Our customers are dental laboratories that harden composites and resins with light. We need a benchtop light-curing unit for them, sold under our own name.

1. Volume: 400 units a year.
2. Work: pieces up to 100 x 100 mm, 75 mm high and 1 kg.
3. Light: it must cure materials that respond to violet light (below 410 nm) as well as those that respond to blue. Every side of the work must be lit, undercuts included.
4. Loading: the whole surface that carries the work must come out in front of the housing. Opening and closing take 20 N at most, and the unit stays shut by itself.
5. Eye safety: the light must go out before opening leaves a gap, and stay out until the unit is shut.
6. Space: 310 mm wide and 400 mm deep when shut. It stands under a shelf 340 mm above the bench, also while it is being loaded.
7. Mass: 10 kg at most, as one person carries it.
8. Stability: it must not tip when open with the heaviest work on it.
9. Power: 230 V, 50 Hz, 200 W at most, through an IEC 60320 C14 inlet for a detachable cord. Both poles are fused and switched.
10. Surroundings: air up to 40 °C, grinding dust and drips of liquid resin. Programs run one after another all day without a thermal stop. Dust must be caught before it reaches the electronics, and whatever catches it must clean without tools.
11. Handling: it must bear a 100 N push on the mains plug or main switch, a 100 N tug on whatever opens it, and a 30 N press on the operating face.
12. Operation: program and time are chosen at the front, by someone seated or standing.

# The design

Heights count from the underside of the base, which stands on 12 mm feet. Depths count from the face of the front panel.

**What the brief fixes**

A 100 mm square has a diagonal of 141 mm, so work that turns needs a clear circle of that size with 75 mm free above it. The other cases that set sizes are 10 N of work far out in front, 100 N on plug, switch and handle, 30 N on the operating face, and steady running in 40 °C air.

**Decisions**

1. **A drawer brings the work out.** A hinged front door leaves the work surface inside. So does a lid, and a lid 210 mm deep, opened 40°, lifts its front edge by 210 x sin 40° = 135 mm. Above a 300 mm unit the shelf leaves 40 mm. The drawer runs on two 250 mm ball slides lying flat on the base and opens 175 mm. Full-extension slides would bring it further out, but with a longer tipping lever.

2. **The work turns under fixed lamps.** Fixed lamps all round would need one in the drawer front, with its heat sink and leads outside the cooling air. Instead, three boards hang under the chamber roof on wings tilted 25°, aimed at the work from left, right and rear. A geared motor turns the plate at 5 rpm. Polished aluminium on the chamber's side and rear walls, on the deck and on the plate throws light back into undercuts.

3. **Two blue boards and one violet.** Each carries eight LEDs at 0.30 A. A string takes about 24 V, so the three draw 3 x 24 x 0.30 = 22 W. With a 12 W fan, a 4 W motor and losses, the unit draws less than 50 W. A 36 V, 100 W supply leaves room.

4. **The height is a stack.** Slides and tray floor end at 13 mm. Above a 3.5 mm gap come the motor (19 mm), the bearing housing (18 mm) and the deck, whose top is at 55 mm. The mirror on the plate lies at 64.8 mm and the lowest lens at 149.7 mm, which leaves 85 mm between them.

5. **A thrust bearing carries the plate.** If the plate sat on the motor's shaft, the gears would take every knock. A 51104 bearing takes the weight to the deck. Its lower washer floats 0.5 mm a side, so the bearing follows the shaft and doesn't fight it. The housing's collar stands 4 mm above the deck under a wider washer, which keeps resin out of the balls.

6. **The motor's cable rolls.** The motor travels with the drawer. Its 5.5 mm drag-chain cable lies as a flat loop of 33 mm radius, six cable diameters, in the 10 mm gap under the tray. It needs five.

7. **The light goes out before the seal opens.** The drawer front squeezes the chamber's edge seal by 2 mm. The deck presses a microswitch by 1.4 mm, of which 0.4 mm is pre-travel, so the switch breaks at about 1 mm open, and at 1.4 mm at the latest, when its plunger is free. A reed sensor sits in series with it, so one stuck contact can't arm the lamps.

8. **A magnet holds the drawer shut.** It stops 0.5 mm short of the chamber's steel back wall and pulls about 13 N, against about 6 N of seal and switch.

9. **Air enters at the top.** The fan draws through a filter on the sloping roof and blows down on the heat sinks. The air leaves through the chamber's back, past the supply and out at the rear. A foam gasket between fan and hood makes the fan draw through the filter. At the fan's free flow of 58 m³/h, 50 W warms the air by about 3 K. The filter cover snaps off by hand, together with the cap that keeps drips off the filter.

10. **The display leans back 30°** above the drawer, with the control board behind it. Two links tie this head to the chamber roof, because the panel's narrow legs alone would let it give way under a finger.

**Making 400 a year**

- Hood: vacuum formed from 3 mm flame-retardant ABS, then trimmed and drilled. An injection mould doesn't pay at this volume. Forming asks for walls that lean (4.5°, and 2° at the skirt), large radii and no bosses, so the hood's screws go into nuts on the metalwork.
- Steel sheet (base, panel, chamber, drawer, brackets, filter cap): laser cut and bent, 1 to 2 mm thick, with clinch nuts and studs. Visible pieces are powder coated and hidden ones zinc plated. Welded pieces are coated after welding, and earth points stay bare.
- Reflectors: 0.8 mm bright aluminium, cut, polished and, for the walls, bent.
- Turning plate, LED carrier and drive washer: laser cut from 2 mm aluminium, the first two bent.
- Circuit boards: FR4, etched, placed and reflowed.
- Heat sinks: sawn from finned profile.
- Bush, bearing housing and magnet guides: turned.
- Label: cut from adhesive-backed film.
- Bought: slides, bearing, motor, fan, supply, display, inlet with fuses, two-pole switch, sensors, filter, seal, felt and feet.

**Order of assembly**

1. Fit feet, slides, earth studs, inlet and switch to the base.
2. Stick the felt to the drawer front. Build the drive into the deck and the deck into the drawer. Screw the drawer to the slides, lay the cable loop and try the stroke while it can still be seen.
3. Fit reflector, switches, supply, lamps, seal and fan to the chamber, then screw it over the drawer.
4. Fit display, control board and brackets to the front panel, and screw the panel to base and chamber.
5. Wire and test with the hood off.
6. Spring the hood over inlet and switch, and drive its seven screws. Tape the cap to the filter cover and snap both on over the mat.

**Check against the brief**

1. Volume: sheet and turned pieces need no tools of their own. The hood needs a forming tool, and the heat sinks a profile of their own section. Not costed.
2. Work: 85 mm free under the lenses; 181 mm between the tray's sides for the 141 mm circle. Size met. If the work's weight lies outside the ring of balls, 14 mm from the axis, the motor's shaft has to take the tilt: 1 kg set off-centre is to be tested.
3. Light: both colours are fitted. The violet LEDs' wavelength isn't fixed yet: it has to lie below 410 nm. Cure depth and undercuts are to be tested, at the 0.30 A of point 10.
4. Loading: with the plate square, it stands 10 mm clear of the housing. With a corner to the rear, the lips stay 1 mm inside there, but they carry no work. The mirror that does reaches √(50² + 36.5²) = 62 mm from the axis, which comes 64 mm out. Those 2 mm are to be measured on the bought slides. Opening force is estimated at 7 to 16 N, to be tested. At the loose end of the tolerances only 1 to 2 N hold the drawer shut; the catch can then be backed out on its stud.
5. Eye safety: the switch breaks by 1.4 mm and the seal parts at 2 mm, so by their sizes top and sides hold. If the two contacts only signalled the control board, its program would decide how fast the lamps go out. So the contacts cut the lamps' current themselves, through a transistor on that board, as a relay may drop out too late; the program's cut stays as a second one. Both are to be timed on a quick pull; the board's circuit isn't in the model yet. If the drawer switch sticks, only the reed cuts, perhaps after the seal has parted: its breaking point is to be measured, and beyond 1.5 mm, where the felt at the foot no longer covers the base's edge, a second plunger switch must replace it. The foot has no seal: even when shut, a slot about 4 mm wide behind the drawer front would be open down to the bench, and light also gets round the tray. So the base's front edge ends 0.5 mm behind the drawer front, and a strip of felt on that front's foot lies 1.5 mm over the edge, still 0.1 mm when the switch breaks at its latest. The felt clears the base by 0.1 mm, so by its sizes it can't push the drawer open. The base's coat and sticking by hand can use that up, so stray light there is to be tested, also whether the drawer still shuts fully.
6. Space: 277 x 356 x 300 mm over rocker, pull, grille and screw heads. Nothing rises on opening. Depth and height are met. A straight mains connector, plugged in on the left, would bring the width to about 323 mm, 13 mm too much, and the cord's bend would add to that. So the cord has an angled connector, which stands out 26 mm at most and leads to the rear. From the rocker to the inlet's face it is 273 mm, and 273 + 26 = 299 mm. Width met.
7. Mass: 8.7 kg. Met.
8. Stability: the front feet stand only 12 mm behind the face. With the drawer out and loaded, an estimated 21 N down on the pull starts to tip the unit. The brief's case should hold, but a leaning hand would tip it. So the drawer front's foot ends in a bent lip, 152 mm wide and 2 mm above the bench, which catches the unit after about 0.6°. The bench has to reach that far. To be tested, also whether the loaded drawer's sag leaves the lip clear.
9. Power: under 50 W, C14 inlet, two fuses, two-pole switch. Met.
10. Surroundings: the filter cleans without tools: met. Whether its 45 ppi foam catches fine grinding dust isn't shown: that is to be tested, and a finer mat chosen if dust gets through. The filter faces up, so resin dripping on it could reach the fan. A closed cap therefore covers it, open 12 mm high on all four sides: about 42 cm², against 43 cm² in the fan's own ring. Drips and splashes are to be tested. At 0.35 A in 40 °C air the lamps' thermistors would reach an estimated 72 to 77 °C, and their cut-out may act from 76.5 °C. So the LEDs run at 0.30 A: 40 + 37 x 0.30 / 0.35 = 72 °C at most, for a seventh less light. The drag of the cap and of a dusty mat isn't in that sum, so a heat test with both on decides.
11. Handling:
    - Plug and switch: beside the cut-outs, 32.5 and 37.8 mm of the 60 x 1.5 mm tabs are left. 100 N on the plug's axis, 21 mm above the cut-out's lower edge, gives 2,100 / (32.5 x 1.5² / 6) = 172 MPa; on the rocker's upper end, 28 mm above it, 2,800 / (37.8 x 1.5² / 6) = 198 MPa, against 235. At the bends the flange widens the tabs, so the stress is lower. The tabs hold; the bought inlet and rocker are to be tested.
    - Pull: 49 MPa at its bends. Welds and slide stops are to be tested.
    - Operating face: if legs and hood took nothing, a press on the middle of the display would put 15 N on each link, 46 mm from its roof stud. In links 16 mm wide and 1.5 mm thick that would be 690 / (11 x 1.5² / 6) = 167 MPa at the stud hole, above the 140 MPa at which DC01 may already yield, and more for a press higher up. So the links are 26 mm wide and 2 mm thick: at a top corner of the display the nearer one takes 30 x (88 + 22.5) / 176 = 19 N, which gives 19 x (46 + 35) / (21 x 2² / 6) = 110 MPa. To be tested. The 1 mm chamber roof that holds them is to be watched in the same test; its stress at the studs is still to be worked out, and above 140 MPa it needs a stiffening plate there.
12. Operation: touch display at the front, leaning back 30°. Met.

One trade-off lies in service. The hood's sides must be spread by hand, 9.5 mm over the rocker, to lift it off. That keeps inlet and switch wired to the base.

design.py (build123d, millimetres) builds the pieces and their assembly, and ends with product, the parts list, where each made piece names the folder of its shop programs. Part 1 of 2:

FILE: design.py
"""Dental light-curing unit: three LED boards over a turning plate in a drawer."""
from math import asin, cos, degrees, radians, sin, tan

from build123d import *


# Heights count from the underside of the base, depths from the face of the front panel, with the drawer shut.
WIDTH, DEPTH = 270, 320
FOOT_H = 12
THIN, SHEET, PLATE = 1, 1.5, 2  # sheet gauges, each bent at a radius of one thickness
MIRROR_T, CHAMFER = 0.8, 0.5
CLEAR = {3: 3.4, 4: 4.5}  # clearance holes
CLINCH = {3: 4.2, 4: 5.4}  # holes for self-clinching nuts and standoffs

# Hood
HOOD_T, HOOD_HOLE = 3, 5
LEAN, ROOF_FALL = 4.5, 20  # of the walls, and of the roof toward the rear
EDGE_R, NECK_R = 30, 60
SKIRT_H, SKIRT_LEAN = 19, 2
PAD_Y, PAD_H, PAD_HALF, PAD_R, PAD_TAPER = 235, 95, 43, 35, 4.5  # the arched pad on each side
PORT_Z, PORT_W, PORT_H, PORT_R = 42, 35, 42, 3.5  # its window, for inlet or switch
SCREW_Z, SIDE_SCREW_Y, BACK_SCREW_X, TOP_SCREW_Y = 10, 68, 75, 66
FILTER_Y, GRILLE_Z, VENT = 165, 76, 84
CAP_GAP, CAP_L, CAP_LEG, CAP_PITCH = 12, 104, 10, 78  # the cap over the filter, open on all four sides between its legs

# Front panel and label
KNEE_Z, KNEE_R, TILT, HEAD = 188, 30, 30, 98  # the head leans back above the knee
DOOR_HALF, DOOR_H, DOOR_R, DOOR_LEAN, DOOR_GAP = 107, 160, 25, 2.3, 1.5
LEG_SCREW_X = 121
PANEL_EARTH_AT = (75, 62)
SCREEN_W, SCREEN_H, SCREEN_UP = 45, 70, 40
GLASS_LAP, GLASS_PLAY = 1, 0.3  # the label is stuck over the glass's rim and seals the slot round it
LABEL_T, LABEL_RISE, LABEL_R = 0.5, 15, 30

# Base
FLANGE_H, FLANGE_END, BACK_FLANGE, FRONT_TAB_X = 18, 285, 100, 97
EDGE_GAP, FELT_T, FELT_W = 0.5, 2, 6  # behind the drawer front's foot, and the felt that keeps light out of it
TAB_Y, TAB_W, TAB_H = 240, 60, 64  # bears 100 N on plug or switch
INLET_CUT, SWITCH_CUT = (27.5, 32), (22.2, 30.2)  # IEC 60320 C14 inlet; two-pole rocker
FOOT_X, FOOT_Y = 102, (12, 285)  # the front pair right at the edge, against tipping with the drawer out
MAINS_EARTH_AT, BOND_AT = (-72, 292), (-40, 285)

# Chamber
BOX_HALF, BOX_FRONT, BOX_BACK, BOX_H = 114, 5, 215, 180
BOX_FLANGE, BOX_SCREW_OUT, BOX_SCREW_Y = 13.5, 6.5, (25, 195)
MOUTH_HALF, MOUTH_H, MOUTH_R = 96, 154, 20
SEAL_IN, SEAL_OUT, SEAL_SQUEEZE = 1.5, 4.5, 2
LINER_FRONT, LINER_Z, LINER_SCREW, LINER_PLAY = 33, 65, (42, 105), 0.6
SUPPLY_Z = 115
LINK_X, LINK_W, LINK_Y, LINK_UP = 88, 26, 32, 32
BRACKET_W, BRACKET_STUD_X, BRACKET_STUD_UP = 130, 30, 85.5
SEAT_W, SEAT_FRONT, SEAT_BACK, SEAT_FLANGE, FAN_GAP = 132, 64, 50, 14, 10
GASKET_S, GASKET_T = 96, 10  # squeezed to 7 by the hood
GROMMET_HOLE, NOTCH_X = 10, 45
LAMP_LEAD_AT, ROOF_EARTH_AT, ROOF_CLIP_X, ROOF_CLIP_Y = (-45, 50), (20, 55), 103, 140
SENSOR_ASIDE, SENSOR_WINDOW = 8, (24, 7)  # a reed is blind to a pole that faces its middle
LIMIT_X, LIMIT_PRESS = -30, 1.4  # the drawer switch, in series with the reed, breaks at 1 mm open, while the seal is still tight

# Lamp
WING_TILT, SPINE_HALF, CARRIER_STUD_Y = 25, 20, (76, 132)
SIDE_WING_Y, BACK_WING_Y, WING_L, LAMP_OUT = 104, 153, 40, 28
LAMP_L, LAMP_W, LAMP_SCREW_X, LED_PITCH, LAMP_PLUG = 76, 38, 33, 12, (32, 12)
SINK_T, FIN_T, FIN_H, FIN_PITCH, FINS = 3, 1.5, 14, 6, 9
PCB_T, PCB_HOLE, LENS_H = 1.6, 3.2, 7

# Control board, behind the display
CONTROL_W, CONTROL_H, CONTROL_PITCH = 110, 76, (100, 58)
STANDOFF_L, POST_L = 8, 12
SOCKETS = {"mains": (-48, 12, 7.92), "motor": (-48, -12, 7.92), "36 V": (0, 31, 3.96), "sensor": (20, 32, 2), "display": (35, 32, 2.5),
           "lamp 1": (48, 17, 2.5), "lamp 2": (48, 0, 2.5), "lamp 3": (48, -17, 2.5)}  # x, y and pitch

# Drawer
OPEN, STROKE = 152, 175
SLIDE_X, SLIDE_FRONT = 74, 5
TRAY_HALF, TRAY_END, TRAY_H, EAR_END, EAR_H, TRAY_TAB = 92, 207, 75, 34, 116, 18
DECK_Z, DECK_END, DECK_SCREW_Y, DECK_SCREW_Z = 55, 201, (69, 155), 46.5
DECK_PLAY = 0.2  # a side, for the tray's coat
PULL_Z, PULL_HALF, PULL_TIP_HALF, PULL_TOP, PULL_FACE, PULL_TILT = 114, 76, 68, 17, 32, 30
PULL_FLANGE, PULL_STUD_X = 16, 55
GLIDE_GAP, GLIDE_L = 2, 14  # the lip at the front's foot, just clear of the bench, catches the unit if a hand leans on the open drawer
MAGNET_X, MAGNET_Z, GUIDE_D = 62, 38, 25
GUIDE_L, MAGNET_D, MAGNET_T, MAGNET_SEAT, MAGNET_SUNK = 9.5, 12, 3, 12.1, 0.2
DECK_EARTH_AT, TRAY_EARTH_AT = (22, 170), (42, 170)

# The drawer's cable: a loop, clipped at both ends, rolls flat between the slides in the 10 mm gap under the tray
FLEX_D, LANE_X, LOOP_R = 5.5, 51, 33  # drag-chain cable 3 G 0.5, good for 5 diameters of radius moving and 3 fixed
LOOP_Y = 170  # the bight's centre with the drawer shut; it travels half the stroke
REAR_CLIP_Y, LOOP_CLIP_Y, TRAY_CLIP_Y = 240, 68, 155
TRAY_GROMMET_AT, TRAY_GROMMET_HOLE = (-42, 122), 20  # wide, so that the cable rises through it aslant

# Turning plate
AXIS_Y, TABLE, TABLE_CUT, LIP_H = 111, 100, 13.5, 8
HOUSING_D, HOUSING_H, POCKET_D, POCKET_H, HOUSING_BORE = 74, 18, 36, 3.5, 22  # the 51104's lower washer floats 0.5 and follows the motor's shaft
COLLAR_D, COLLAR_H = 42, 5.5  # stands through the deck, under the drive washer, and keeps spills out of the bearing
BUSH_L, BUSH_BORE, BUSH_BORE_L, SET_SCREW_UP, KEY_HOLE = 22, 7.03, 14, 7, 5
WASHER_D, WASHER_T, COUNTERSINK = 46, 2, 6.3  # for an ISO 7046 M3 head
PIN_D, PIN_HOLE, PIN_OUT, PIN_L, PIN_IN = 3, 2.98, 6.5, 10, 6.5  # pressed in until it bottoms

# Bought units
FAN_S, FAN_T, FAN_P, FAN_BORE, FAN_HUB, FAN_FLANGE = 92, 25, 82.5, 88, 48, 4
GUARD_T, COVER_S, COVER_H = 5, 97, 10
SLIDE_L, SLIDE_W, SLIDE_H, SLIDE_T, RAIL_W, SLIDE_BALL = 250, 35, 10, 1.2, 26.6, 4
TRACK_HOLES, RAIL_HOLES = (37, 133, 229), (35, 125, 215)
BEARING_BORE, BEARING_D, BEARING_H, BEARING_BALL = 20, 35, 10, 5.556
MOTOR_D, MOTOR_H, MOTOR_PITCH, SHAFT_D, SHAFT_L, SHAFT_FLAT = 49, 19, 60, 7, 15, 2
SUPPLY_L, SUPPLY_W, SUPPLY_H, SUPPLY_PITCH = 129, 97, 30, (105, 77)
SENSOR_PITCH, SENSOR_EAR = 14, 7
LIMIT_D, LIMIT_NECK, LIMIT_NUT, LIMIT_DEEP, PLUNGER_D, PLUNGER_OUT = 12, 13, 2, 21, 8, 6
LIMIT_TERMINALS = (-20, 0, 20)  # common, normally closed, normally open
NUT_H, RING_T, LOCK_T, CLIP_REACH, CLIP_UP, CLIP_LEGS = 3.2, 0.75, 0.9, 10.5, 3.7, 2.6


def slope(angle):
    return tan(radians(angle))


def on(point, normal):
    """The place at a point of a face, z along its normal."""
    return Plane(point, z_dir=normal).location


def grid(place, across, along):
    return [place * spot for spot in GridLocations(across, along, 2, 2).local_locations]


def behind(place, depth):
    """The same spot on the far side of a wall, facing away from it."""
    return place * Pos(0, 0, -depth) * Rot(180, 0, 0)


def wall_half(z):
    return WIDTH / 2 - SKIRT_H * slope(SKIRT_LEAN) - (z - SKIRT_H) * slope(LEAN)


def skirt(sign, y, z):
    """A place on the skirt or pad of the left (-1) or right (1) side, y up."""
    return Plane((sign * (WIDTH / 2 - z * slope(SKIRT_LEAN)), y, z), (0, sign, 0), (sign, 0, slope(SKIRT_LEAN))).location


# Faces that carry other pieces
UP, DOWN, SIDES = (0, 0, 1), (0, 0, -1), (-1, 1)
LOW, HIGH = (Align.CENTER, Align.CENTER, Align.MIN), (Align.CENTER, Align.CENTER, Align.MAX)
FACE = Plane((0, KNEE_R * (1 - cos(radians(TILT))), KNEE_Z + KNEE_R * sin(radians(TILT))), (1, 0, 0), (0, -1, slope(TILT)))
CREST = FACE.from_local_coords((0, HEAD, -PLATE))
ROOF = Plane((0, FILTER_Y, CREST.Z - (FILTER_Y - CREST.Y) * slope(ROOF_FALL)), (1, 0, 0), (0, slope(ROOF_FALL), 1))
BACK = Plane((0, DEPTH - WIDTH / 2 + wall_half(GRILLE_Z), GRILLE_Z), (-1, 0, 0), (0, 1, slope(LEAN)))
SEAT = ROOF.offset(-FAN_GAP - FAN_T)
SCREEN = FACE.location * Pos(0, SCREEN_UP) * Rot(0, 180, 0)
CONTROL = SCREEN * Pos(0, 0, STANDOFF_L + PCB_T + POST_L)
PORTS = [skirt(s, PAD_Y, PORT_Z) for s in SIDES]
INLET, SWITCH = (port * Pos(0, 0, -HOOD_T) for port in PORTS)
SUPPLY = Plane((0, BOX_BACK, SUPPLY_Z), (1, 0, 0), (0, 1, 0)).location
SENSOR = Plane((MAGNET_X + SENSOR_ASIDE, BOX_BACK, MAGNET_Z), (-1, 0, 0), (0, 1, 0)).location
SLIDES = [Pos(s * SLIDE_X, SLIDE_FRONT, SHEET) * Rot(0, 0, -90) for s in SIDES]
TRAY_Z = SHEET + SLIDE_H
MOTOR = Pos(0, AXIS_Y, DECK_Z - SHEET - HOUSING_H) * Rot(0, 0, 180)
BEARING = MOTOR * Pos(0, 0, HOUSING_H - POCKET_H)
BUSH = BEARING * Pos(0, 0, BEARING_H - BUSH_L)
TURNTABLE = BEARING * Pos(0, 0, BEARING_H + WASHER_T)
GUIDE, CATCH_STUD = (on((s * MAGNET_X, DECK_END - t, MAGNET_Z), (0, 1, 0)) for s, t in ((1, 0), (-1, SHEET)))
CATCH = CATCH_STUD * Pos(0, 0, SHEET + NUT_H)  # tight on its nut, it stops just short of the chamber's back wall and needs no setting
LIMIT_HOLE = Plane((LIMIT_X, BOX_BACK, MAGNET_Z), (0, 0, 1), (0, -1, 0)).location
LIMIT = LIMIT_HOLE * Pos(0, 0, BOX_BACK - DECK_END + LIMIT_PRESS - PLUNGER_OUT - LIMIT_NECK)
FLAT = Rot(0, 0, -45)  # of the motor's shaft, so that the set screws lie between the motor's ears
# Each wing's root on the carrier's underside, x along the bend, y outward, z toward the work
WINGS = [Pos(x, y, BOX_H - THIN - PLATE) * Rot(0, 0, turn) * Rot(0, 180, 0) * Rot(WING_TILT, 0, 0)
         for x, y, turn in ((-SPINE_HALF, SIDE_WING_Y, 90), (SPINE_HALF, SIDE_WING_Y, -90), (0, BACK_WING_Y, 0))]
SINKS = [wing * Pos(0, LAMP_OUT) for wing in WINGS]
LAMPS = [sink * Pos(0, 0, SINK_T) for sink in SINKS]

# Fastenings, each on the face where its head lies
SKIRT_SCREWS = [skirt(s, y, SCREW_Z) for s in SIDES for y in (SIDE_SCREW_Y, PAD_Y)] + [
    on((s * BACK_SCREW_X, DEPTH - SCREW_Z * slope(SKIRT_LEAN), SCREW_Z), (0, 1, slope(SKIRT_LEAN))) for s in SIDES]
TOP_SCREW = ROOF.location * Pos(0, (TOP_SCREW_Y - FILTER_Y) / cos(radians(ROOF_FALL)))
LEG_SCREWS = [on((s * LEG_SCREW_X, 0, SCREW_Z), (0, -1, 0)) for s in SIDES]
FEET = [on((s * FOOT_X, y, 0), DOWN) for s in SIDES for y in FOOT_Y]
TRACK_SCREWS = [slide * Pos(-x, 0, SLIDE_T) for slide in SLIDES for x in TRACK_HOLES[1:]]
RAIL_SCREWS = [behind(slide * Pos(-x, 0, SLIDE_H), SLIDE_T) for slide in SLIDES for x in RAIL_HOLES[:2]]
BOX_SCREWS = [on((s * (BOX_HALF + BOX_SCREW_OUT), y, 0), DOWN) for s in SIDES for y in BOX_SCREW_Y] + [on((0, BOX_BACK + BOX_SCREW_OUT, 0), DOWN)]
FILTER_SCREWS, GRILLE_SCREWS, FAN_SCREWS = (grid(face.location, FAN_P, FAN_P) for face in (ROOF, BACK, SEAT))
SUPPLY_SCREWS = [behind(spot, THIN + MIRROR_T) for spot in grid(SUPPLY, *SUPPLY_PITCH)]
LINER_SCREWS = [on((s * (BOX_HALF - THIN - MIRROR_T), *LINER_SCREW), (-s, 0, 0)) for s in SIDES]
SENSOR_SCREWS = [SENSOR * Pos(s * SENSOR_PITCH / 2, SENSOR_EAR, 3) for s in SIDES]
LAMP_SCREWS = [lamp * Pos(s * LAMP_SCREW_X, 0, PCB_T) for lamp in LAMPS for s in SIDES]
CARRIER_STUDS = [on((0, y, BOX_H), DOWN) for y in CARRIER_STUD_Y]
ROOF_STUDS = [Pos(s * LINK_X, LINK_Y, BOX_H - THIN) for s in SIDES]
PANEL_STUDS = [behind(FACE.location * Pos(s * LINK_X, LINK_UP), 0) for s in SIDES]
BRACKET_STUDS = [behind(FACE.location * Pos(s * BRACKET_STUD_X, BRACKET_STUD_UP), 0) for s in SIDES]
STANDOFFS = grid(SCREEN, *CONTROL_PITCH)
DECK_SCREWS = [on((s * TRAY_HALF, y, DECK_SCREW_Z), (s, 0, 0)) for s in SIDES for y in DECK_SCREW_Y]
MOTOR_SCREWS = [behind(MOTOR * Pos(s * MOTOR_PITCH / 2, 0), 1) for s in SIDES]
SET_SCREWS = [FLAT * on((0, SHAFT_FLAT, SET_SCREW_UP), (0, 1, 0)), FLAT * on((-SHAFT_D / 2, 0, SET_SCREW_UP), (-1, 0, 0))]
KEY_HOLES = [MOTOR.inverse() * BUSH * Pos(0, 0, SET_SCREW_UP) * FLAT * on(Vector(way) * HOUSING_D / 2, way) for way in ((0, 1, 0), (-1, 0, 0))]
PULL_STUDS = [on((s * PULL_STUD_X, -SHEET, PULL_Z - PULL_FLANGE + 6), (0, 1, 0)) for s in SIDES]
BOX_GROMMET, TRAY_GROMMET = Pos(*LAMP_LEAD_AT, BOX_H), Pos(*TRAY_GROMMET_AT, TRAY_Z + SHEET)

# Flush studs for earth rings and cable clips: place, sheet thickness, and how many it carries
EARTHS = [(Pos(*MAINS_EARTH_AT) * Rot(0, 0, -90), SHEET, 1),  # the inlet's earth has a stud and nut of its own
          (Pos(*BOND_AT) * Rot(0, 0, -90), SHEET, 3), (Pos(*ROOF_EARTH_AT, BOX_H - THIN), THIN, 3), (behind(FACE.location * Pos(*PANEL_EARTH_AT), 0), PLATE, 1)]
DRAWER_EARTHS = [(behind(Pos(*DECK_EARTH_AT, DECK_Z), 0), SHEET, 2), (Pos(*TRAY_EARTH_AT, TRAY_Z), SHEET, 1)]
CLIPS = [(Pos(LANE_X - CLIP_REACH, REAR_CLIP_Y) * Rot(0, 0, 180), SHEET, 1), (Pos(2 * LOOP_R - LANE_X + CLIP_REACH, LOOP_CLIP_Y), SHEET, 1)] + [
    (Pos(s * ROOF_CLIP_X, ROOF_CLIP_Y, BOX_H - THIN) * Rot(0, 0, 90 - 90 * s), THIN, 1) for s in SIDES]
DRAWER_CLIPS = [(behind(Pos(CLIP_REACH - LANE_X, TRAY_CLIP_Y, TRAY_Z + SHEET), 0), SHEET, 1)]


def studs(*sites):
    return [place for place, _, _ in sites]


def corners(sketch, *points):
    return [sketch.vertices().sort_by_distance(Vector(point))[0] for point in points]


def folded(plane, points, t, start, end, r=None):
    """A bent sheet. Seen on the plane, the points run along one face, with the metal on their left."""
    face = [Vector(p) for p in points]
    left = [(b - a).normalized().rotate(Axis.Z, 90) for a, b in zip(face, face[1:])]
    pairs = list(zip(left[:1] + left, left + left[-1:]))
    other = [p + (a + b) * t / (1 + a.dot(b)) for p, (a, b) in zip(face, pairs)]
    with BuildPart() as sheet:
        with BuildSketch(plane.offset(start)) as section:
            Polygon(*face, *other[::-1], align=None)
            for p, q, (a, b) in list(zip(face, other, pairs))[1:-1]:
                outside, inside = (p, q) if a.cross(b).Z > 0 else (q, p)
                fillet(corners(section, outside), (r or t) + t)
                fillet(corners(section, inside), r or t)
        extrude(amount=end - start, dir=plane.z_dir)
    return sheet.part


def holes(places, d, reach=8):
    with Locations(*places):
        Cylinder(d / 2, 2 * reach, mode=Mode.SUBTRACT)


def arch(half, top, r, lean=0, foot=-1):
    """An upright outline with round shoulders."""
    with BuildSketch() as outline:
        low, high = half - foot * slope(lean), half - top * slope(lean)
        Polygon((-low, foot), (low, foot), (high, top), (-high, top), align=None)
        fillet(outline.vertices().group_by(Axis.Y)[-1], r)
    return outline.sketch


def octagon(size, cut):
    with BuildSketch() as outline:
        Rectangle(size, size)
        chamfer(outline.vertices(), cut)
    return outline.sketch


ACROSS = Plane((0, 0, 0), (1, 0, 0), (0, -1, 0))  # x and height, extruded toward the front


# ---- Housing


def hood_body(inset, front=-20, low=0):
    """The hood as a solid, inset from its outer face."""
    roof, wall, rear = ROOF.offset(-inset), inset / cos(radians(LEAN)), DEPTH - WIDTH / 2
    top = roof.origin.Z + (roof.origin.Y - front) * slope(ROOF_FALL) + 1
    leaning = [(wall_half(z) - wall, z) for z in (low, top)]
    upright = [(WIDTH / 2 - inset - z * slope(SKIRT_LEAN), z) for z in (low, top)]
    with BuildPart() as body:
        for side in (leaning, upright):
            with BuildSketch(Plane.YZ):
                Polygon((front, low), *[(rear + x, z) for x, z in side], (front, top), align=None)
            extrude(amount=WIDTH, both=True, mode=Mode.ADD if side is leaning else Mode.INTERSECT)
            with BuildSketch(ACROSS):
                Polygon(*side, *[(-x, z) for x, z in side[::-1]], align=None)
            extrude(amount=2 * DEPTH, both=True, mode=Mode.INTERSECT)
            if side is leaning:
                split(bisect_by=roof, keep=Keep.BOTTOM)
                fillet(body.edges().filter_by(Axis.X).filter_by_position(Axis.Z, BOX_H / 2, top).sort_by(Axis.Y)[-1], NECK_R - inset)
                fillet([e for e in body.edges() if abs(e.center().X) > 1 and e.center().Y > 0 and e.center().Z > SKIRT_H], EDGE_R - inset)
        grown = 7 - inset * slope(15)
        with BuildPart(mode=Mode.PRIVATE) as pad:
            with BuildSketch(Plane.XY.offset(-inset)):
                add(arch(PAD_HALF + grown, PAD_H + grown, PAD_R + grown, PAD_TAPER, foot=5))
            extrude(amount=-8)
            face = pad.faces().sort_by(Axis.Z)[-1]
            chamfer(face.edges(), 7, angle=30, reference=face)  # its rim slopes
            fillet(pad.faces().sort_by(Axis.Z)[-1].edges(), 8 - inset)
        with Locations(*[skirt(s, PAD_Y, 0) for s in SIDES]):
            add(pad.part)
    return body.part


def front_outline(ahead=0):
    """What lies behind the front panel, seen from the side."""
    knee, top = KNEE_Z + KNEE_R * slope(TILT / 2), CREST.Z + 50
    with BuildSketch() as side:
        Polygon((0, -50), (DEPTH + 50, -50), (DEPTH + 50, top), ((top - knee) * slope(TILT), top), (0, knee), align=None)
        fillet(corners(side, (0, knee)), KNEE_R)
        offset(amount=ahead - PLATE, kind=Kind.INTERSECTION)
    return side.sketch

def vent_outline():
    with BuildSketch() as vent:
        add(octagon(VENT, 14))
        fillet(vent.vertices(), 9)
    return vent.sketch


def make_hood():
    with BuildPart() as hood:
        add(hood_body(0))
        add(hood_body(HOOD_T, low=-1), mode=Mode.SUBTRACT)
        with BuildSketch(Plane.YZ):
            add(front_outline())
        extrude(amount=WIDTH, both=True, mode=Mode.INTERSECT)
        with BuildSketch(*PORTS):
            RectangleRounded(PORT_W, PORT_H, PORT_R)
        with BuildSketch(ROOF, BACK):
            add(vent_outline())
        extrude(amount=6, both=True, mode=Mode.SUBTRACT)
        holes(SKIRT_SCREWS + [TOP_SCREW], HOOD_HOLE)
        holes(FILTER_SCREWS + GRILLE_SCREWS, CLEAR[4])
    return hood.part


def glass_outline(play=0):
    with BuildSketch() as outline:
        RectangleRounded(SCREEN_W + 2 * (GLASS_LAP + play), SCREEN_H + 2 * (GLASS_LAP + play), GLASS_LAP + play)
    return outline.sketch

def make_front_panel():
    knee, top = KNEE_Z + KNEE_R * slope(TILT / 2), FACE.from_local_coords((0, HEAD, 0))
    side = [(WIDTH / 2, 0), (wall_half(SKIRT_H), SKIRT_H), (wall_half(top.Z), top.Z)]
    with BuildPart() as panel:
        add(folded(Plane.YZ, [(top.Y, top.Z), (0, knee), (0, 0)], PLATE, -WIDTH, WIDTH, KNEE_R - PLATE))
        with BuildSketch(ACROSS):
            Polygon(*side, *[(-x, z) for x, z in side[::-1]], align=None)
            add(arch(DOOR_HALF, DOOR_H, DOOR_R, DOOR_LEAN), mode=Mode.SUBTRACT)
        extrude(amount=DEPTH, both=True, mode=Mode.INTERSECT)
        fillet([e for e in panel.edges() if e.length < 2 * PLATE and e.center().Z > top.Z - PLATE], EDGE_R)
        with BuildSketch(SCREEN):
            add(glass_outline(GLASS_PLAY))
        extrude(amount=PLATE, both=True, mode=Mode.SUBTRACT)
        holes(LEG_SCREWS, CLEAR[4])
        holes(STANDOFFS, CLINCH[3])
        holes(PANEL_STUDS + studs(EARTHS[3]), 4)
        holes(BRACKET_STUDS, 3)
    return panel.part


def make_label():
    top, margin = HEAD - 0.5, 0.5
    high, low = (wall_half(FACE.from_local_coords((0, up, 0)).Z) - margin for up in (top, LABEL_RISE))
    with BuildPart() as label:
        with BuildSketch() as outline:
            Polygon((0, 0), (low, LABEL_RISE), (high, top), (-high, top), (-low, LABEL_RISE), align=None)
            fillet(outline.vertices().filter_by_position(Axis.Y, 1, HEAD), LABEL_R)
            fillet(corners(outline, (0, 0)), 3 * LABEL_R)
            with Locations((0, SCREEN_UP)):
                RectangleRounded(SCREEN_W, SCREEN_H, 0.5, mode=Mode.SUBTRACT)
        extrude(amount=LABEL_T)
    return label.part


def make_base():
    half, back, stub = WIDTH / 2 - HOOD_T, DEPTH - HOOD_T, 4
    with BuildPart() as side:
        add(folded(ACROSS, [(0, 0), (half, 0), (half - TAB_H * slope(SKIRT_LEAN), TAB_H)], SHEET, -FLANGE_END, -PLATE - stub))
        with BuildSketch(Plane.YZ):
            with Locations((PLATE + stub, 0)):
                Rectangle(FLANGE_END - PLATE - stub, FLANGE_H, align=Align.MIN)
            with Locations((TAB_Y, 0)):
                add(arch(TAB_W / 2, TAB_H, 10))  # carries inlet or switch
        extrude(amount=WIDTH, both=True, mode=Mode.INTERSECT)
        add(folded(Plane.YZ, [(PLATE, FLANGE_H), (PLATE, 0), (20, 0)], SHEET, FRONT_TAB_X, half - stub))  # stops the drawer
    with BuildPart() as base:
        with BuildSketch():
            add(arch(half - stub, back - stub, 24, foot=PLATE + stub))
            with Locations((0, PLATE + EDGE_GAP)):
                Rectangle(2 * FRONT_TAB_X - 1, 10, align=(Align.CENTER, Align.MIN))  # comes up to the drawer front between the tabs
        extrude(amount=SHEET)
        add(side.part)
        mirror(side.part, about=Plane.YZ)
        add(folded(Plane.YZ, [(back - 20, 0), (back, 0), (back - FLANGE_H * slope(SKIRT_LEAN), FLANGE_H)], SHEET, -BACK_FLANGE, BACK_FLANGE))
        for port, cut in ((INLET, INLET_CUT), (SWITCH, SWITCH_CUT)):
            with Locations(port):
                Box(*cut, 10, mode=Mode.SUBTRACT)
        holes(SKIRT_SCREWS + LEG_SCREWS + FEET + TRACK_SCREWS, CLINCH[4], 6)
        holes(BOX_SCREWS, CLEAR[4])
        holes(studs(*EARTHS[:2], *CLIPS[:2]), 4)
    return base.part


def make_hood_bracket():
    corner = CREST - FACE.y_dir * (HOOD_T / cos(radians(TILT - ROOF_FALL)))
    path = corner + ROOF.y_dir * 22, corner, FACE.from_local_coords((0, BRACKET_STUD_UP - 5, -PLATE))
    with BuildPart() as bracket:
        add(folded(Plane.YZ, [(p.Y, p.Z) for p in path], SHEET, -BRACKET_W / 2, BRACKET_W / 2))
        holes(BRACKET_STUDS, CLEAR[3], 4)
        holes([TOP_SCREW], CLINCH[4], 5)
    return bracket.part


def make_link():
    high, low = (FACE.from_local_coords((0, LINK_UP + up, -PLATE)) for up in (9, -16))
    with BuildPart() as link:
        add(folded(Plane.YZ, [(high.Y, high.Z), (low.Y, low.Z), (low.Y, BOX_H), (LINK_Y + 9, BOX_H)], PLATE, -LINK_W / 2, LINK_W / 2))
        holes([Pos(-LINK_X, 0) * PANEL_STUDS[1], Pos(0, LINK_Y, BOX_H)], 5)
    return link.part


def make_filter_cap():  # keeps dripping resin off the filter, and comes off with its cover
    half, top = COVER_S / 2, COVER_H + CAP_GAP
    with BuildPart() as cap:
        add(folded(ACROSS, [(-half, 2), (-half, top), (half, top), (half, 2)], THIN, -CAP_L, CAP_L))
        with BuildSketch():
            with Locations((0, -2)):
                RectangleRounded(COVER_S - 2 * THIN, CAP_L, 5)
            with GridLocations(0, CAP_PITCH, 1, 2):
                Rectangle(2 * COVER_S, CAP_LEG)
        extrude(amount=2 * top, mode=Mode.INTERSECT)
    return cap.part


# ---- Chamber and lamp


def make_chamber():
    edge, relief, foot, horn = BOX_HALF + BOX_FLANGE, 2.5, SHEET + THIN, MOUTH_H - MOUTH_R - 5
    inner = BOX_HALF - relief
    with BuildPart() as chamber:
        add(folded(ACROSS, [(edge, foot), (BOX_HALF, foot), (BOX_HALF, BOX_H), (-BOX_HALF, BOX_H), (-BOX_HALF, foot), (-edge, foot)],
                   THIN, relief - BOX_BACK, -BOX_FRONT - relief))
        add(folded(Plane.YZ, [(BOX_BACK + BOX_FLANGE, foot), (BOX_BACK, foot), (BOX_BACK, BOX_H), (BOX_FRONT, BOX_H), (BOX_FRONT, horn + 0.6)], THIN, -inner, inner))
        jamb = folded(Plane.XY, [(MOUTH_HALF, BOX_FRONT), (BOX_HALF, BOX_FRONT), (BOX_HALF, 20)], THIN, 6, horn)
        add([jamb, jamb.mirror(Plane.YZ)])
        with BuildSketch(ACROSS):
            add(arch(MOUTH_HALF, MOUTH_H, MOUTH_R))
        extrude(amount=-10, mode=Mode.SUBTRACT)
        with Locations(*[(s * (NOTCH_X + BOX_HALF) / 2, BOX_BACK + 9, 0) for s in SIDES]):
            Box(BOX_HALF - NOTCH_X, 21, TRAY_Z + 1, align=LOW, mode=Mode.SUBTRACT)  # for the slides and the drawer's cable
        with BuildSketch(ACROSS.offset(-BOX_BACK)):
            with Locations(*[(x, 40) for x in range(-100, 101, 10) if abs(x - LIMIT_X) > 10 and abs(abs(x) - MAGNET_X) > 20]):
                SlotOverall(44, 6, rotation=90)  # air outlet
            with Locations((SENSOR.position.X, MAGNET_Z - 1.5)):
                SlotOverall(*SENSOR_WINDOW)  # lets the magnet's field through to the reed
        with BuildSketch(Plane.XY.offset(BOX_H)):
            for wing in WINGS:
                with Locations(Pos(wing.position.X, wing.position.Y) * Rot(0, 0, -Plane(wing).y_dir.X / cos(radians(WING_TILT)) * 90) * Pos(0, 22)):
                    RectangleRounded(FINS * FIN_PITCH, 36, 3)  # blows on the fins
        extrude(amount=1.2, both=True, mode=Mode.SUBTRACT)
        holes(BOX_SCREWS, CLINCH[4])
        holes(SENSOR_SCREWS, CLINCH[3])
        holes(CARRIER_STUDS + ROOF_STUDS + studs(EARTHS[2], *CLIPS[2:]), 4)
        holes(SUPPLY_SCREWS + LINER_SCREWS, CLEAR[3])
        holes([BOX_GROMMET], GROMMET_HOLE)
        holes([LIMIT_HOLE], LIMIT_D + 0.5)
    return chamber.part


def make_fan_seat():
    half, relief = SEAT_W / 2, 2.5
    front, back = ((SEAT.from_local_coords((0, y, 0)).Z - BOX_H - 0.3) / cos(radians(ROOF_FALL)) for y in (-SEAT_FRONT, SEAT_BACK))
    start, end = (SEAT.from_local_coords((0, y, -z)).Y for y, z in ((-SEAT_FRONT, front), (SEAT_BACK, back)))
    with BuildPart() as seat:
        with Locations(SEAT.location):
            add(folded(ACROSS, [(half, -70), (half, 0), (-half, 0), (-half, -70)], THIN, relief - SEAT_BACK, SEAT_FRONT - relief))
        split(bisect_by=Plane.XY.offset(BOX_H + relief))
        with Locations(SEAT.location):
            add(folded(Plane.YZ, [(SEAT_BACK, -back), (SEAT_BACK, 0), (-SEAT_FRONT, 0), (-SEAT_FRONT, -front)], THIN, relief - half, half - relief))
        flange = folded(ACROSS, [(half - THIN, BOX_H + 5), (half - THIN, BOX_H), (half + SEAT_FLANGE, BOX_H)], THIN, 5 - end, -start - 6)
        add([flange, flange.mirror(Plane.YZ)])
        holes([SEAT.location], FAN_BORE, 2)
        holes(FAN_SCREWS, CLINCH[4], 2)
    return seat.part


def make_fan_gasket():  # makes the fan draw through the filter
    with BuildPart() as gasket:
        with BuildSketch():
            add(octagon(GASKET_S, 20))
            Circle(FAN_BORE / 2, mode=Mode.SUBTRACT)
        extrude(amount=GASKET_T)
    return gasket.part


def make_wall_reflector():
    half, back = BOX_HALF - THIN, BOX_BACK - THIN
    with BuildPart() as liner:
        add(folded(Plane.XY, [(half, LINER_FRONT), (half - LINER_PLAY, back), (LINER_PLAY - half, back), (-half, LINER_FRONT)], MIRROR_T, LINER_Z, BOX_H - 4))
        holes(SUPPLY_SCREWS + LINER_SCREWS, CLEAR[3])
    return liner.part


def make_carrier():
    under, half = BOX_H - THIN - PLATE, LAMP_L / 2
    tip, drop = WING_L * cos(radians(WING_TILT)), WING_L * sin(radians(WING_TILT))
    with BuildPart() as carrier:
        add(folded(ACROSS, [(-SPINE_HALF - tip, under - drop), (-SPINE_HALF, under), (SPINE_HALF, under), (SPINE_HALF + tip, under - drop)],
                   PLATE, -SIDE_WING_Y - half, half - SIDE_WING_Y))
        add(folded(Plane.YZ, [(SIDE_WING_Y + half + PLATE, under), (BACK_WING_Y, under), (BACK_WING_Y + tip, under - drop)], PLATE, -half, half))
        with Locations((0, SIDE_WING_Y + half, under)):
            Box(2 * SPINE_HALF - 6, 10, PLATE, align=LOW)
        with BuildSketch(*SINKS):
            with Locations((0, 5)):
                RectangleRounded(FINS * FIN_PITCH - 2, LAMP_W + 11, 0.5)  # the fins stand through the fork
        extrude(amount=-PLATE, mode=Mode.SUBTRACT)
        holes(LAMP_SCREWS, CLEAR[3])
        holes(CARRIER_STUDS, CLEAR[4])
    return carrier.part


def make_heat_sink():
    with BuildPart() as sink:
        with BuildSketch(ACROSS):
            Rectangle(LAMP_L, SINK_T, align=(Align.CENTER, Align.MIN))
            with GridLocations(FIN_PITCH, 0, FINS, 1):
                Rectangle(FIN_T, FIN_H, align=(Align.CENTER, Align.MAX))
        extrude(amount=LAMP_W / 2, both=True)
        holes([Pos(s * LAMP_SCREW_X, 0) for s in SIDES], CLEAR[3])
    return sink.part


def make_led_board():  # FR4 with thermal vias
    with BuildPart() as board:
        Box(LAMP_L, LAMP_W, PCB_T, align=LOW)
        holes([Pos(s * LAMP_SCREW_X, 0) for s in SIDES], PCB_HOLE)
    return board.part


def make_control_board():
    with BuildPart() as board:
        Box(CONTROL_W, CONTROL_H, PCB_T, align=LOW)
        holes(grid(Pos(), *CONTROL_PITCH), PCB_HOLE)
    return board.part


# ---- Drawer


def make_drawer_front():
    with BuildPart() as front:
        with BuildSketch(ACROSS):
            add(arch(DOOR_HALF - DOOR_GAP, DOOR_H - DOOR_GAP, DOOR_R - DOOR_GAP, DOOR_LEAN, 0))
            fillet(vertices().group_by(Axis.Y)[0], 2)
        extrude(amount=-PLATE)
        add(folded(Plane.YZ, [(0, 5), (0, GLIDE_GAP - FOOT_H), (GLIDE_L, GLIDE_GAP - FOOT_H)], PLATE, -PULL_HALF, PULL_HALF))
        holes(PULL_STUDS, CLEAR[3])
    return front.part


def make_pull():
    face = Plane((0, -PULL_TOP, PULL_Z), (1, 0, 0), (0, -1, slope(PULL_TILT)))
    tip = face.from_local_coords((0, -PULL_FACE, 0))
    with BuildPart() as pull:
        add(folded(Plane.YZ, [(0, PULL_Z - PULL_FLANGE), (0, PULL_Z), (-PULL_TOP, PULL_Z), (tip.Y, tip.Z)], SHEET, -PULL_HALF, PULL_HALF))
        with BuildSketch(face):
            with Locations((0, -PULL_FACE / 2 - 2)):
                Rectangle(3 * PULL_HALF, PULL_FACE)
            with BuildSketch(mode=Mode.SUBTRACT) as grip:
                Polygon((-PULL_TIP_HALF, -PULL_FACE), (PULL_TIP_HALF, -PULL_FACE), (PULL_HALF, -2), (-PULL_HALF, -2), align=None)
                fillet(grip.vertices().group_by(Axis.Y)[0], 4)
        extrude(amount=-SHEET, mode=Mode.SUBTRACT)
        holes(PULL_STUDS, 3, 2)  # its studs are pressed in before the grip is bent over them
    return pull.part


def make_tray():
    start = PLATE + 2 * SHEET + 0.5
    with BuildPart() as tray:
        add(folded(ACROSS, [(-TRAY_HALF, EAR_H), (-TRAY_HALF, TRAY_Z), (TRAY_HALF, TRAY_Z), (TRAY_HALF, EAR_H)], SHEET, -TRAY_END, -start))
        with BuildSketch(Plane.YZ) as side:
            steps = (TRAY_END, TRAY_H), (EAR_END, TRAY_H), (EAR_END, EAR_H)
            Polygon((0, 0), (TRAY_END, 0), *steps, (0, EAR_H), align=None)
            fillet(corners(side, *steps), 10)
        extrude(amount=WIDTH, both=True, mode=Mode.INTERSECT)
        tab = folded(Plane.XY, [(TRAY_HALF - TRAY_TAB, PLATE), (TRAY_HALF, PLATE), (TRAY_HALF, 15)], SHEET, TRAY_Z + 6, EAR_H)  # spot welded to the front
        add([tab, tab.mirror(Plane.YZ)])
        holes(DECK_SCREWS, CLEAR[3])
        holes(RAIL_SCREWS, CLINCH[4])
        holes(studs(DRAWER_EARTHS[1], *DRAWER_CLIPS), 4)
        holes([TRAY_GROMMET], TRAY_GROMMET_HOLE)
    return tray.part


def make_deck():
    half, relief, low = TRAY_HALF - SHEET - DECK_PLAY, 2 * SHEET + 0.5, DECK_SCREW_Z - 7
    with BuildPart() as deck:
        add(folded(ACROSS, [(half, low), (half, DECK_Z), (-half, DECK_Z), (-half, low)], SHEET, relief - DECK_END, -6))
        add(folded(Plane.YZ, [(DECK_END, TRAY_Z + 8), (DECK_END, DECK_Z), (DECK_END - 20, DECK_Z)], SHEET, relief - half, half - relief))
        holes([BEARING], COLLAR_D + 1)
        holes([spot * Pos(0, 0, -HOUSING_H) for spot in MOTOR_SCREWS], CLINCH[4])
        holes(DECK_SCREWS, CLINCH[3])
        holes([GUIDE], CLEAR[4])
        holes([CATCH_STUD] + studs(DRAWER_EARTHS[0]), 4)
    return deck.part


def make_drawer_reflector():
    with BuildPart() as reflector:
        with BuildSketch():
            with Locations((0, 4)):
                RectangleRounded(2 * TRAY_HALF - 6, DECK_END - 7, 2, align=(Align.CENTER, Align.MIN))
            with Locations((0, AXIS_Y)):
                add(octagon(80, 16), mode=Mode.SUBTRACT)
        extrude(amount=MIRROR_T)
    return reflector.part

def make_turning_plate():
    half, lip = TABLE / 2 + 2 * PLATE, TABLE / 2 - TABLE_CUT
    with BuildPart() as lips:
        add(folded(Plane.YZ, [(-half, LIP_H), (-half, 0), (half, 0), (half, LIP_H)], PLATE, -lip, lip))
        fillet(lips.edges().filter_by(Axis.Y).group_by(Axis.Z)[-1], 3)
    with BuildPart() as plate:
        with BuildSketch():
            add(octagon(TABLE, TABLE_CUT))
        extrude(amount=PLATE)
        add([lips.part, lips.part.rotate(Axis.Z, 90)])
        with Locations((0, 0, PLATE)):
            CounterSinkHole(CLEAR[3] / 2, COUNTERSINK / 2, counter_sink_angle=90)
        holes([Pos(PIN_OUT, 0)], PIN_D + 0.2)
    return plate.part


def make_plate_mirror():
    with BuildPart() as sheet:
        with BuildSketch():
            add(octagon(TABLE, TABLE_CUT))
            fillet(vertices(), 2)
        extrude(amount=MIRROR_T)
    return sheet.part


def make_bearing_housing():
    with BuildPart() as housing:
        Cylinder(HOUSING_D / 2, HOUSING_H, align=LOW)
        Cylinder(COLLAR_D / 2, HOUSING_H + COLLAR_H, align=LOW)
        chamfer(housing.edges().filter_by(GeomType.CIRCLE).sort_by_distance((0, 0, HOUSING_H))[1:], CHAMFER)
        with Locations((0, 0, HOUSING_H + COLLAR_H)):
            CounterBoreHole(HOUSING_BORE / 2, POCKET_D / 2, COLLAR_H + POCKET_H)
        holes([Pos(s * MOTOR_PITCH / 2, 0) for s in SIDES], CLEAR[4], HOUSING_H)
        holes(KEY_HOLES, KEY_HOLE, HOUSING_D / 2 - 6)  # the set screws are tightened through these, with the plate on its bearing
    return housing.part

def make_drive_bush():
    with BuildPart() as bush:
        Cylinder(BEARING_BORE / 2, BUSH_L, align=LOW)  # j6 in the 51104 bearing
        chamfer(bush.edges().filter_by(GeomType.CIRCLE), CHAMFER)
        Cylinder(BUSH_BORE / 2, BUSH_BORE_L, align=LOW, mode=Mode.SUBTRACT)
        with Locations((0, 0, BUSH_BORE_L)):
            Cone(BUSH_BORE / 2, 0, BUSH_BORE / 2 * slope(31), align=LOW, mode=Mode.SUBTRACT)
        holes([Pos()], 3, BUSH_L)  # M3
        with Locations(*[spot * Pos(0, 0, -SHAFT_FLAT) for spot in SET_SCREWS]):
            Cylinder(2, BEARING_BORE, align=LOW, mode=Mode.SUBTRACT)  # M4
        holes([Pos(PIN_OUT, 0, BUSH_L)], PIN_HOLE, PIN_IN)
    return bush.part


def make_drive_washer():
    with BuildPart() as washer:
        Cylinder(WASHER_D / 2, WASHER_T, align=LOW)
        holes([Pos()], CLEAR[3])
        holes([Pos(PIN_OUT, 0)], PIN_D + 0.2)
    return washer.part


def make_magnet_guide():
    with BuildPart() as guide:
        Cylinder(GUIDE_D / 2, GUIDE_L, align=LOW)
        chamfer(guide.edges().filter_by(GeomType.CIRCLE), CHAMFER)
        with Locations((0, 0, GUIDE_L)):
            CounterBoreHole(2, MAGNET_SEAT / 2, MAGNET_T + MAGNET_SUNK)  # M4, and the magnet's seat
    return guide.part


# ---- Bought units and standard parts


def slatted(t):
    """The openings of a fan guard: diagonal slats round a hub."""
    with BuildPart() as openings:
        with BuildSketch():
            for across in range(110, 20, -14):
                Rectangle(across, across, rotation=45)
                if across > 30:
                    Rectangle(across - 10, across - 10, rotation=45, mode=Mode.SUBTRACT)
            add(octagon(86, 18), mode=Mode.INTERSECT)
            Circle(16, mode=Mode.SUBTRACT)
            with PolarLocations(0, 2, angular_range=180):
                Rectangle(FAN_S, 1.5, mode=Mode.SUBTRACT)
        extrude(amount=t)
    return openings.part


def make_guard():
    with BuildPart() as guard:
        with BuildSketch():
            RectangleRounded(FAN_S, FAN_S, 3)
        extrude(amount=GUARD_T)
        add(slatted(GUARD_T), mode=Mode.SUBTRACT)
        with Locations(*grid(Pos(0, 0, GUARD_T), FAN_P, FAN_P)):
            CounterBoreHole(CLEAR[4] / 2, 4, 2)
        with PolarLocations(FAN_S / 2, 4):
            Box(2.4, 64, 3, align=LOW, mode=Mode.SUBTRACT)  # a cover snaps in here
    return guard.part


def make_filter_mat():
    with BuildPart() as mat:
        with BuildSketch(Plane.XY.offset(GUARD_T)):
            RectangleRounded(FAN_S + 0.4, FAN_S + 0.4, 3)
        extrude(amount=3)
    return mat.part


def make_filter_cover():
    inner = FAN_S / 2 + 0.2
    with BuildPart() as cover:
        with BuildSketch():
            RectangleRounded(COVER_S, COVER_S, 4)
        extrude(amount=COVER_H)
        with BuildSketch():
            RectangleRounded(2 * inner, 2 * inner, 3)
        extrude(amount=GUARD_T + 3, mode=Mode.SUBTRACT)
        add(slatted(COVER_H), mode=Mode.SUBTRACT)
        with BuildSketch(ACROSS, Plane.YZ):
            Polygon((inner, 0), (inner, 3), (inner - 0.9, 3), (inner - 0.9, 2), align=None)  # barbs
            mirror(about=Plane.YZ)
        extrude(amount=30, both=True)
    return cover.part


def make_fan_frame():
    with BuildPart() as frame:
        with BuildSketch(Plane.XY, Plane.XY.offset(FAN_T - FAN_FLANGE)):
            RectangleRounded(FAN_S, FAN_S, 4)
        extrude(amount=FAN_FLANGE)
        Cylinder(FAN_S / 2 - 0.2, FAN_T, align=LOW)
        holes([Pos()], FAN_BORE, FAN_T)
        Cylinder(FAN_HUB / 2, 3.2, align=LOW)
        with PolarLocations(FAN_BORE / 2 - 10, 3):
            Box(22, 4.8, 3.2, align=LOW)  # struts
        holes(grid(Pos(), FAN_P, FAN_P), 4.3, FAN_T)
        with Locations(*[on((FAN_BORE / 2, s * 1.2, 1.6), (1, 0, 0)) for s in SIDES]):
            Cylinder(0.85, 14, align=LOW)  # leads
    return frame.part


def make_fan_rotor():
    low, high = 3.6, FAN_T - 0.5
    with BuildPart() as rotor:
        with PolarLocations(FAN_HUB / 2 + 8, 5):
            with Locations((0, 0, (low + high) / 2)):
                Box(26, 30, 1.2, rotation=(36, 0, 0))
        Cylinder(FAN_BORE / 2 - 1.2, FAN_T, align=LOW, mode=Mode.INTERSECT)
        with Locations((0, 0, low)):
            Cylinder(FAN_HUB / 2, high - low, align=LOW)
    return rotor.part


def channel(width, web, lip, turned, length):
    low = min(web, lip)
    with BuildPart() as rail:
        with BuildSketch(Plane.YZ):
            with Locations((0, low)):
                Rectangle(width, abs(lip - web), align=(Align.CENTER, Align.MIN))
            with Locations((0, low + (SLIDE_T if web < lip else -SLIDE_T))):
                Rectangle(width - 2 * SLIDE_T - 2 * turned, abs(lip - web), align=(Align.CENTER, Align.MIN), mode=Mode.SUBTRACT)
            with Locations((0, (web + lip) / 2)):
                Rectangle(width - 2 * SLIDE_T, abs(lip - web) - 2 * SLIDE_T, mode=Mode.SUBTRACT)
        extrude(amount=-length)
        fillet(rail.edges().filter_by(Axis.X).group_by(Axis.Z)[0 if web < lip else -1], SLIDE_T)
    return rail.part


def ball_rows(x):
    return [on((x, s * (SLIDE_W + RAIL_W - 2 * SLIDE_T) / 4, 5.8), (1, 0, 0)) for s in SIDES]


def make_slide_track():
    with BuildPart() as track:
        add(channel(SLIDE_W, 0, SLIDE_H - 0.8, 1.5, SLIDE_L))
        holes(ball_rows(0), SLIDE_BALL, SLIDE_L + 1)
        with Locations(*ball_rows(-0.14 * SLIDE_L)):
            Cylinder(SLIDE_BALL / 2, SLIDE_L / 4)
        with Locations((SLIDE_T / 2 - SLIDE_L, 0)):
            Box(SLIDE_T, SLIDE_W / 3, SLIDE_H - 2, align=LOW)  # back stop
        holes([Pos(-x, 0) for x in TRACK_HOLES], 4.3)
    return track.part


def make_slide_rail():
    with BuildPart() as rail:
        add(channel(RAIL_W, SLIDE_H, 3.2, 0, SLIDE_L - 3))
        holes(ball_rows(0), SLIDE_BALL + 0.1, SLIDE_L)
        holes([Pos(-x, 0, SLIDE_H) for x in RAIL_HOLES], 4.3)
    return rail.part


def race(bore, outside):
    with BuildPart() as washer:
        Cylinder(outside / 2, (BEARING_H - 0.55 * BEARING_BALL) / 2, align=LOW)
        holes([Pos()], bore)
        fillet(washer.edges().filter_by(GeomType.CIRCLE).group_by(Axis.Z)[0], 0.3)
        with Locations((0, 0, BEARING_H / 2 + 0.09)):
            Torus((BEARING_BORE + BEARING_D) / 4, 0.52 * BEARING_BALL, mode=Mode.SUBTRACT)
    return washer.part


def make_bearing_balls():
    pitch = (BEARING_BORE + BEARING_D) / 4
    with BuildPart() as balls:
        Cylinder(pitch + 3.2, 2)  # cage
        holes([Pos()], 2 * pitch - 6.4)
        with PolarLocations(pitch, 13):
            Sphere(BEARING_BALL / 2)
    return balls.part


def make_motor():
    with BuildPart() as motor:
        Cylinder(MOTOR_D / 2, MOTOR_H, align=HIGH)
        fillet(motor.edges().group_by(Axis.Z)[0], 1.5)
        with BuildSketch():
            SlotOverall(MOTOR_PITCH + 9, 9)
        extrude(amount=-1)
        Cylinder(6, 1.5, align=LOW)
        with PolarLocations(MOTOR_D / 2 - 4, 4, start_angle=45):
            Cylinder(1.8, 0.4, align=HIGH, mode=Mode.SUBTRACT)  # rivets of the gear posts
        holes([Pos(s * MOTOR_PITCH / 2, 0) for s in SIDES], 4.2)
        holes([Pos()], SHAFT_D + 0.1)
    return motor.part


def make_motor_outlet():
    with BuildPart() as outlet:
        with Locations((0, 1 - MOTOR_D / 2, 7 - MOTOR_H)):
            Box(14, 10, 10)
        fillet(outlet.edges().filter_by(Axis.Z), 1)
        holes([Pos()], MOTOR_D, MOTOR_H)
    return outlet.part


def make_motor_leads():
    with BuildPart() as leads:
        with Locations(*[on((s * 3, -MOTOR_D / 2 - 4, 7 - MOTOR_H), (0, -1, 0)) for s in SIDES]):
            Cylinder(0.9, 30, align=LOW)
    return leads.part


def make_motor_shaft():
    with BuildPart() as shaft:
        with Locations((0, 0, SHAFT_L)):
            Cylinder(SHAFT_D / 2, SHAFT_L + 7.5, align=HIGH)
            chamfer(shaft.edges().group_by(Axis.Z)[-1], 0.5)
        with Locations((0, SHAFT_FLAT + SHAFT_D / 2, SHAFT_L)):
            Box(SHAFT_D, SHAFT_D, 10, align=HIGH, mode=Mode.SUBTRACT)
    return shaft.part


SUPPLY_TERMINALS = [(SUPPLY_L / 2 - 8.5, 9.5 * k - 41, 19.5) for k in range(7)]  # L, N, earth, minus twice, plus twice


def make_supply():
    with BuildPart() as supply:
        with Locations((-8.5, 0)):
            Box(SUPPLY_L - 17, SUPPLY_W, SUPPLY_H, align=LOW)
        Box(SUPPLY_L, SUPPLY_W, 4, align=LOW)
        with Locations(*SUPPLY_TERMINALS):
            Cylinder(3.3, 2.5, align=HIGH)
            with Locations((-1, 0, -2.5)):
                Box(15, 9.5, 15, align=HIGH)
        with Locations((-8.5, 0, SUPPLY_H)):
            with GridLocations(10, 10, 10, 8):
                Box(6, 6, 2, mode=Mode.SUBTRACT)  # vents
        holes(grid(Pos(), *SUPPLY_PITCH), 3, 3.5)
    return supply.part


def wedges(half, grip, barb):
    """Two snaps on a body that is pushed into its opening."""
    with BuildPart() as snaps:
        with BuildSketch(ACROSS):
            Polygon((half - 0.5, -SHEET - 0.05), (half + barb, -SHEET - 0.05), (half - 0.5, -SHEET - 7), align=None)
            mirror(about=Plane.YZ)
        extrude(amount=grip / 2, both=True)
    return snaps.part


def c13_outline(play=0):
    with BuildSketch() as outline:  # IEC 60320 C13 and C14
        Rectangle(23.6 + play, 15.6 + play)
        chamfer(outline.vertices().group_by(Axis.Y)[-1], 5)
    return outline.sketch


INLET_PINS = [(-7, 3), (7, 3), (0, 7)]  # L, N, earth
FUSE_DRAWER = Pos(0, -10.2, -21)
FUSES = [Pos(s * 7, 0) for s in SIDES]


def make_inlet():
    with BuildPart() as inlet:
        with BuildSketch():
            RectangleRounded(31, 36, 2)
        extrude(amount=3)
        with BuildSketch():
            RectangleRounded(INLET_CUT[0] - 0.4, INLET_CUT[1] - 0.4, 2.3)
        extrude(amount=-24)
        with BuildSketch(Plane.XY.offset(3)):
            with Locations((0, 5)):
                add(c13_outline(1))
        extrude(amount=-16.5, mode=Mode.SUBTRACT)
        with Locations(*[(x, y, -14) for x, y in INLET_PINS]):
            Box(2, 4, 15.5, align=LOW)
            Box(0.8, 6.3, 18, align=HIGH)
        with Locations(FUSE_DRAWER):
            Box(24, 8, 24, align=LOW, mode=Mode.SUBTRACT)
            Box(25.4, 5, 10 - SHEET, align=LOW, mode=Mode.SUBTRACT)  # the drawer snaps in here
        add(wedges(INLET_CUT[0] / 2, 8, 0.8))
    return inlet.part


def make_fuse_drawer():
    with BuildPart() as drawer:
        Box(23.6, 7.6, 24, align=LOW)
        holes(FUSES, 5.3, 20)
        add(Pos(0, 0, 10) * wedges(11.8, 4, 0.7))
        with Locations((0, 3.8, 24)):
            Box(7, 3, 3, mode=Mode.SUBTRACT)  # for a screwdriver
    return drawer.part


SWITCH_TABS = [(x, y) for y in (-10, 0) for x in (-5.5, 5.5)]  # L and N in, L and N out
ROCKER_PIVOT, ROCKER_TILT = 2.5, 8


def make_switch():
    with BuildPart() as switch:
        with BuildSketch():
            RectangleRounded(30, 38, 2.5)
        extrude(amount=4)
        chamfer(switch.edges().group_by(Axis.Z)[-1], 2)  # the hood's wall rides over it
        Box(SWITCH_CUT[0] - 0.3, SWITCH_CUT[1] - 0.3, 17, align=HIGH)
        add(wedges(SWITCH_CUT[0] / 2, 10, 0.6))
        with Locations((0, 0, -1)):
            Box(20.4, 28.8, 6, align=LOW, mode=Mode.SUBTRACT)
        holes([on((0, 0, ROCKER_PIVOT), (1, 0, 0))], 2.1, 12)
        with Locations(*[(x, y, -17) for x, y in SWITCH_TABS]):
            Box(6.3, 0.8, 9, align=HIGH)
    return switch.part


def make_rocker():
    with BuildPart() as rocker:
        with BuildSketch(Plane.YZ):
            Polygon((-14, -1), (14, -1), (13.5, 5), (0, 4.5), (-13.5, 5), align=None)
        extrude(amount=10, both=True)
        Cylinder(1, 23.6, rotation=(0, 90, 0))
    return rocker.part


def make_cord():
    # The angled C13 connector and the first stretch of its 2 m cord, without the wall plug
    with BuildPart() as lead:
        with Locations(on((-48, 0, 0), (-1, 0, 0))):
            Cone(6.5, 4.5, 18, align=LOW)
        with BuildLine() as path:
            FilletPolyline((-60, 0, 0), (-122, 0, 0), (-136, -16, -6.2), (-136, -40, -6.2), (-150, -52, -6.2), radius=12)
        with BuildSketch(Plane.YZ.offset(-60)):
            Circle(3.5)
        sweep(path=path.line)
    with BuildPart() as cord:
        with BuildSketch(Plane.YZ):
            add(c13_outline())
        extrude(amount=-18)
        with BuildSketch(Plane.YZ.offset(-18)):
            add(c13_outline(4))  # the grip carries the nose's bevels on
        extrude(amount=-24)
        with Locations(*[(0, x, y - 5) for x, y in INLET_PINS]):
            Box(30, 2.4, 5, mode=Mode.SUBTRACT)
        add(Pos(-30, -36) * Rot(0, 0, -90) * lead.part)  # toward the unit's rear when plugged in
    return cord.part
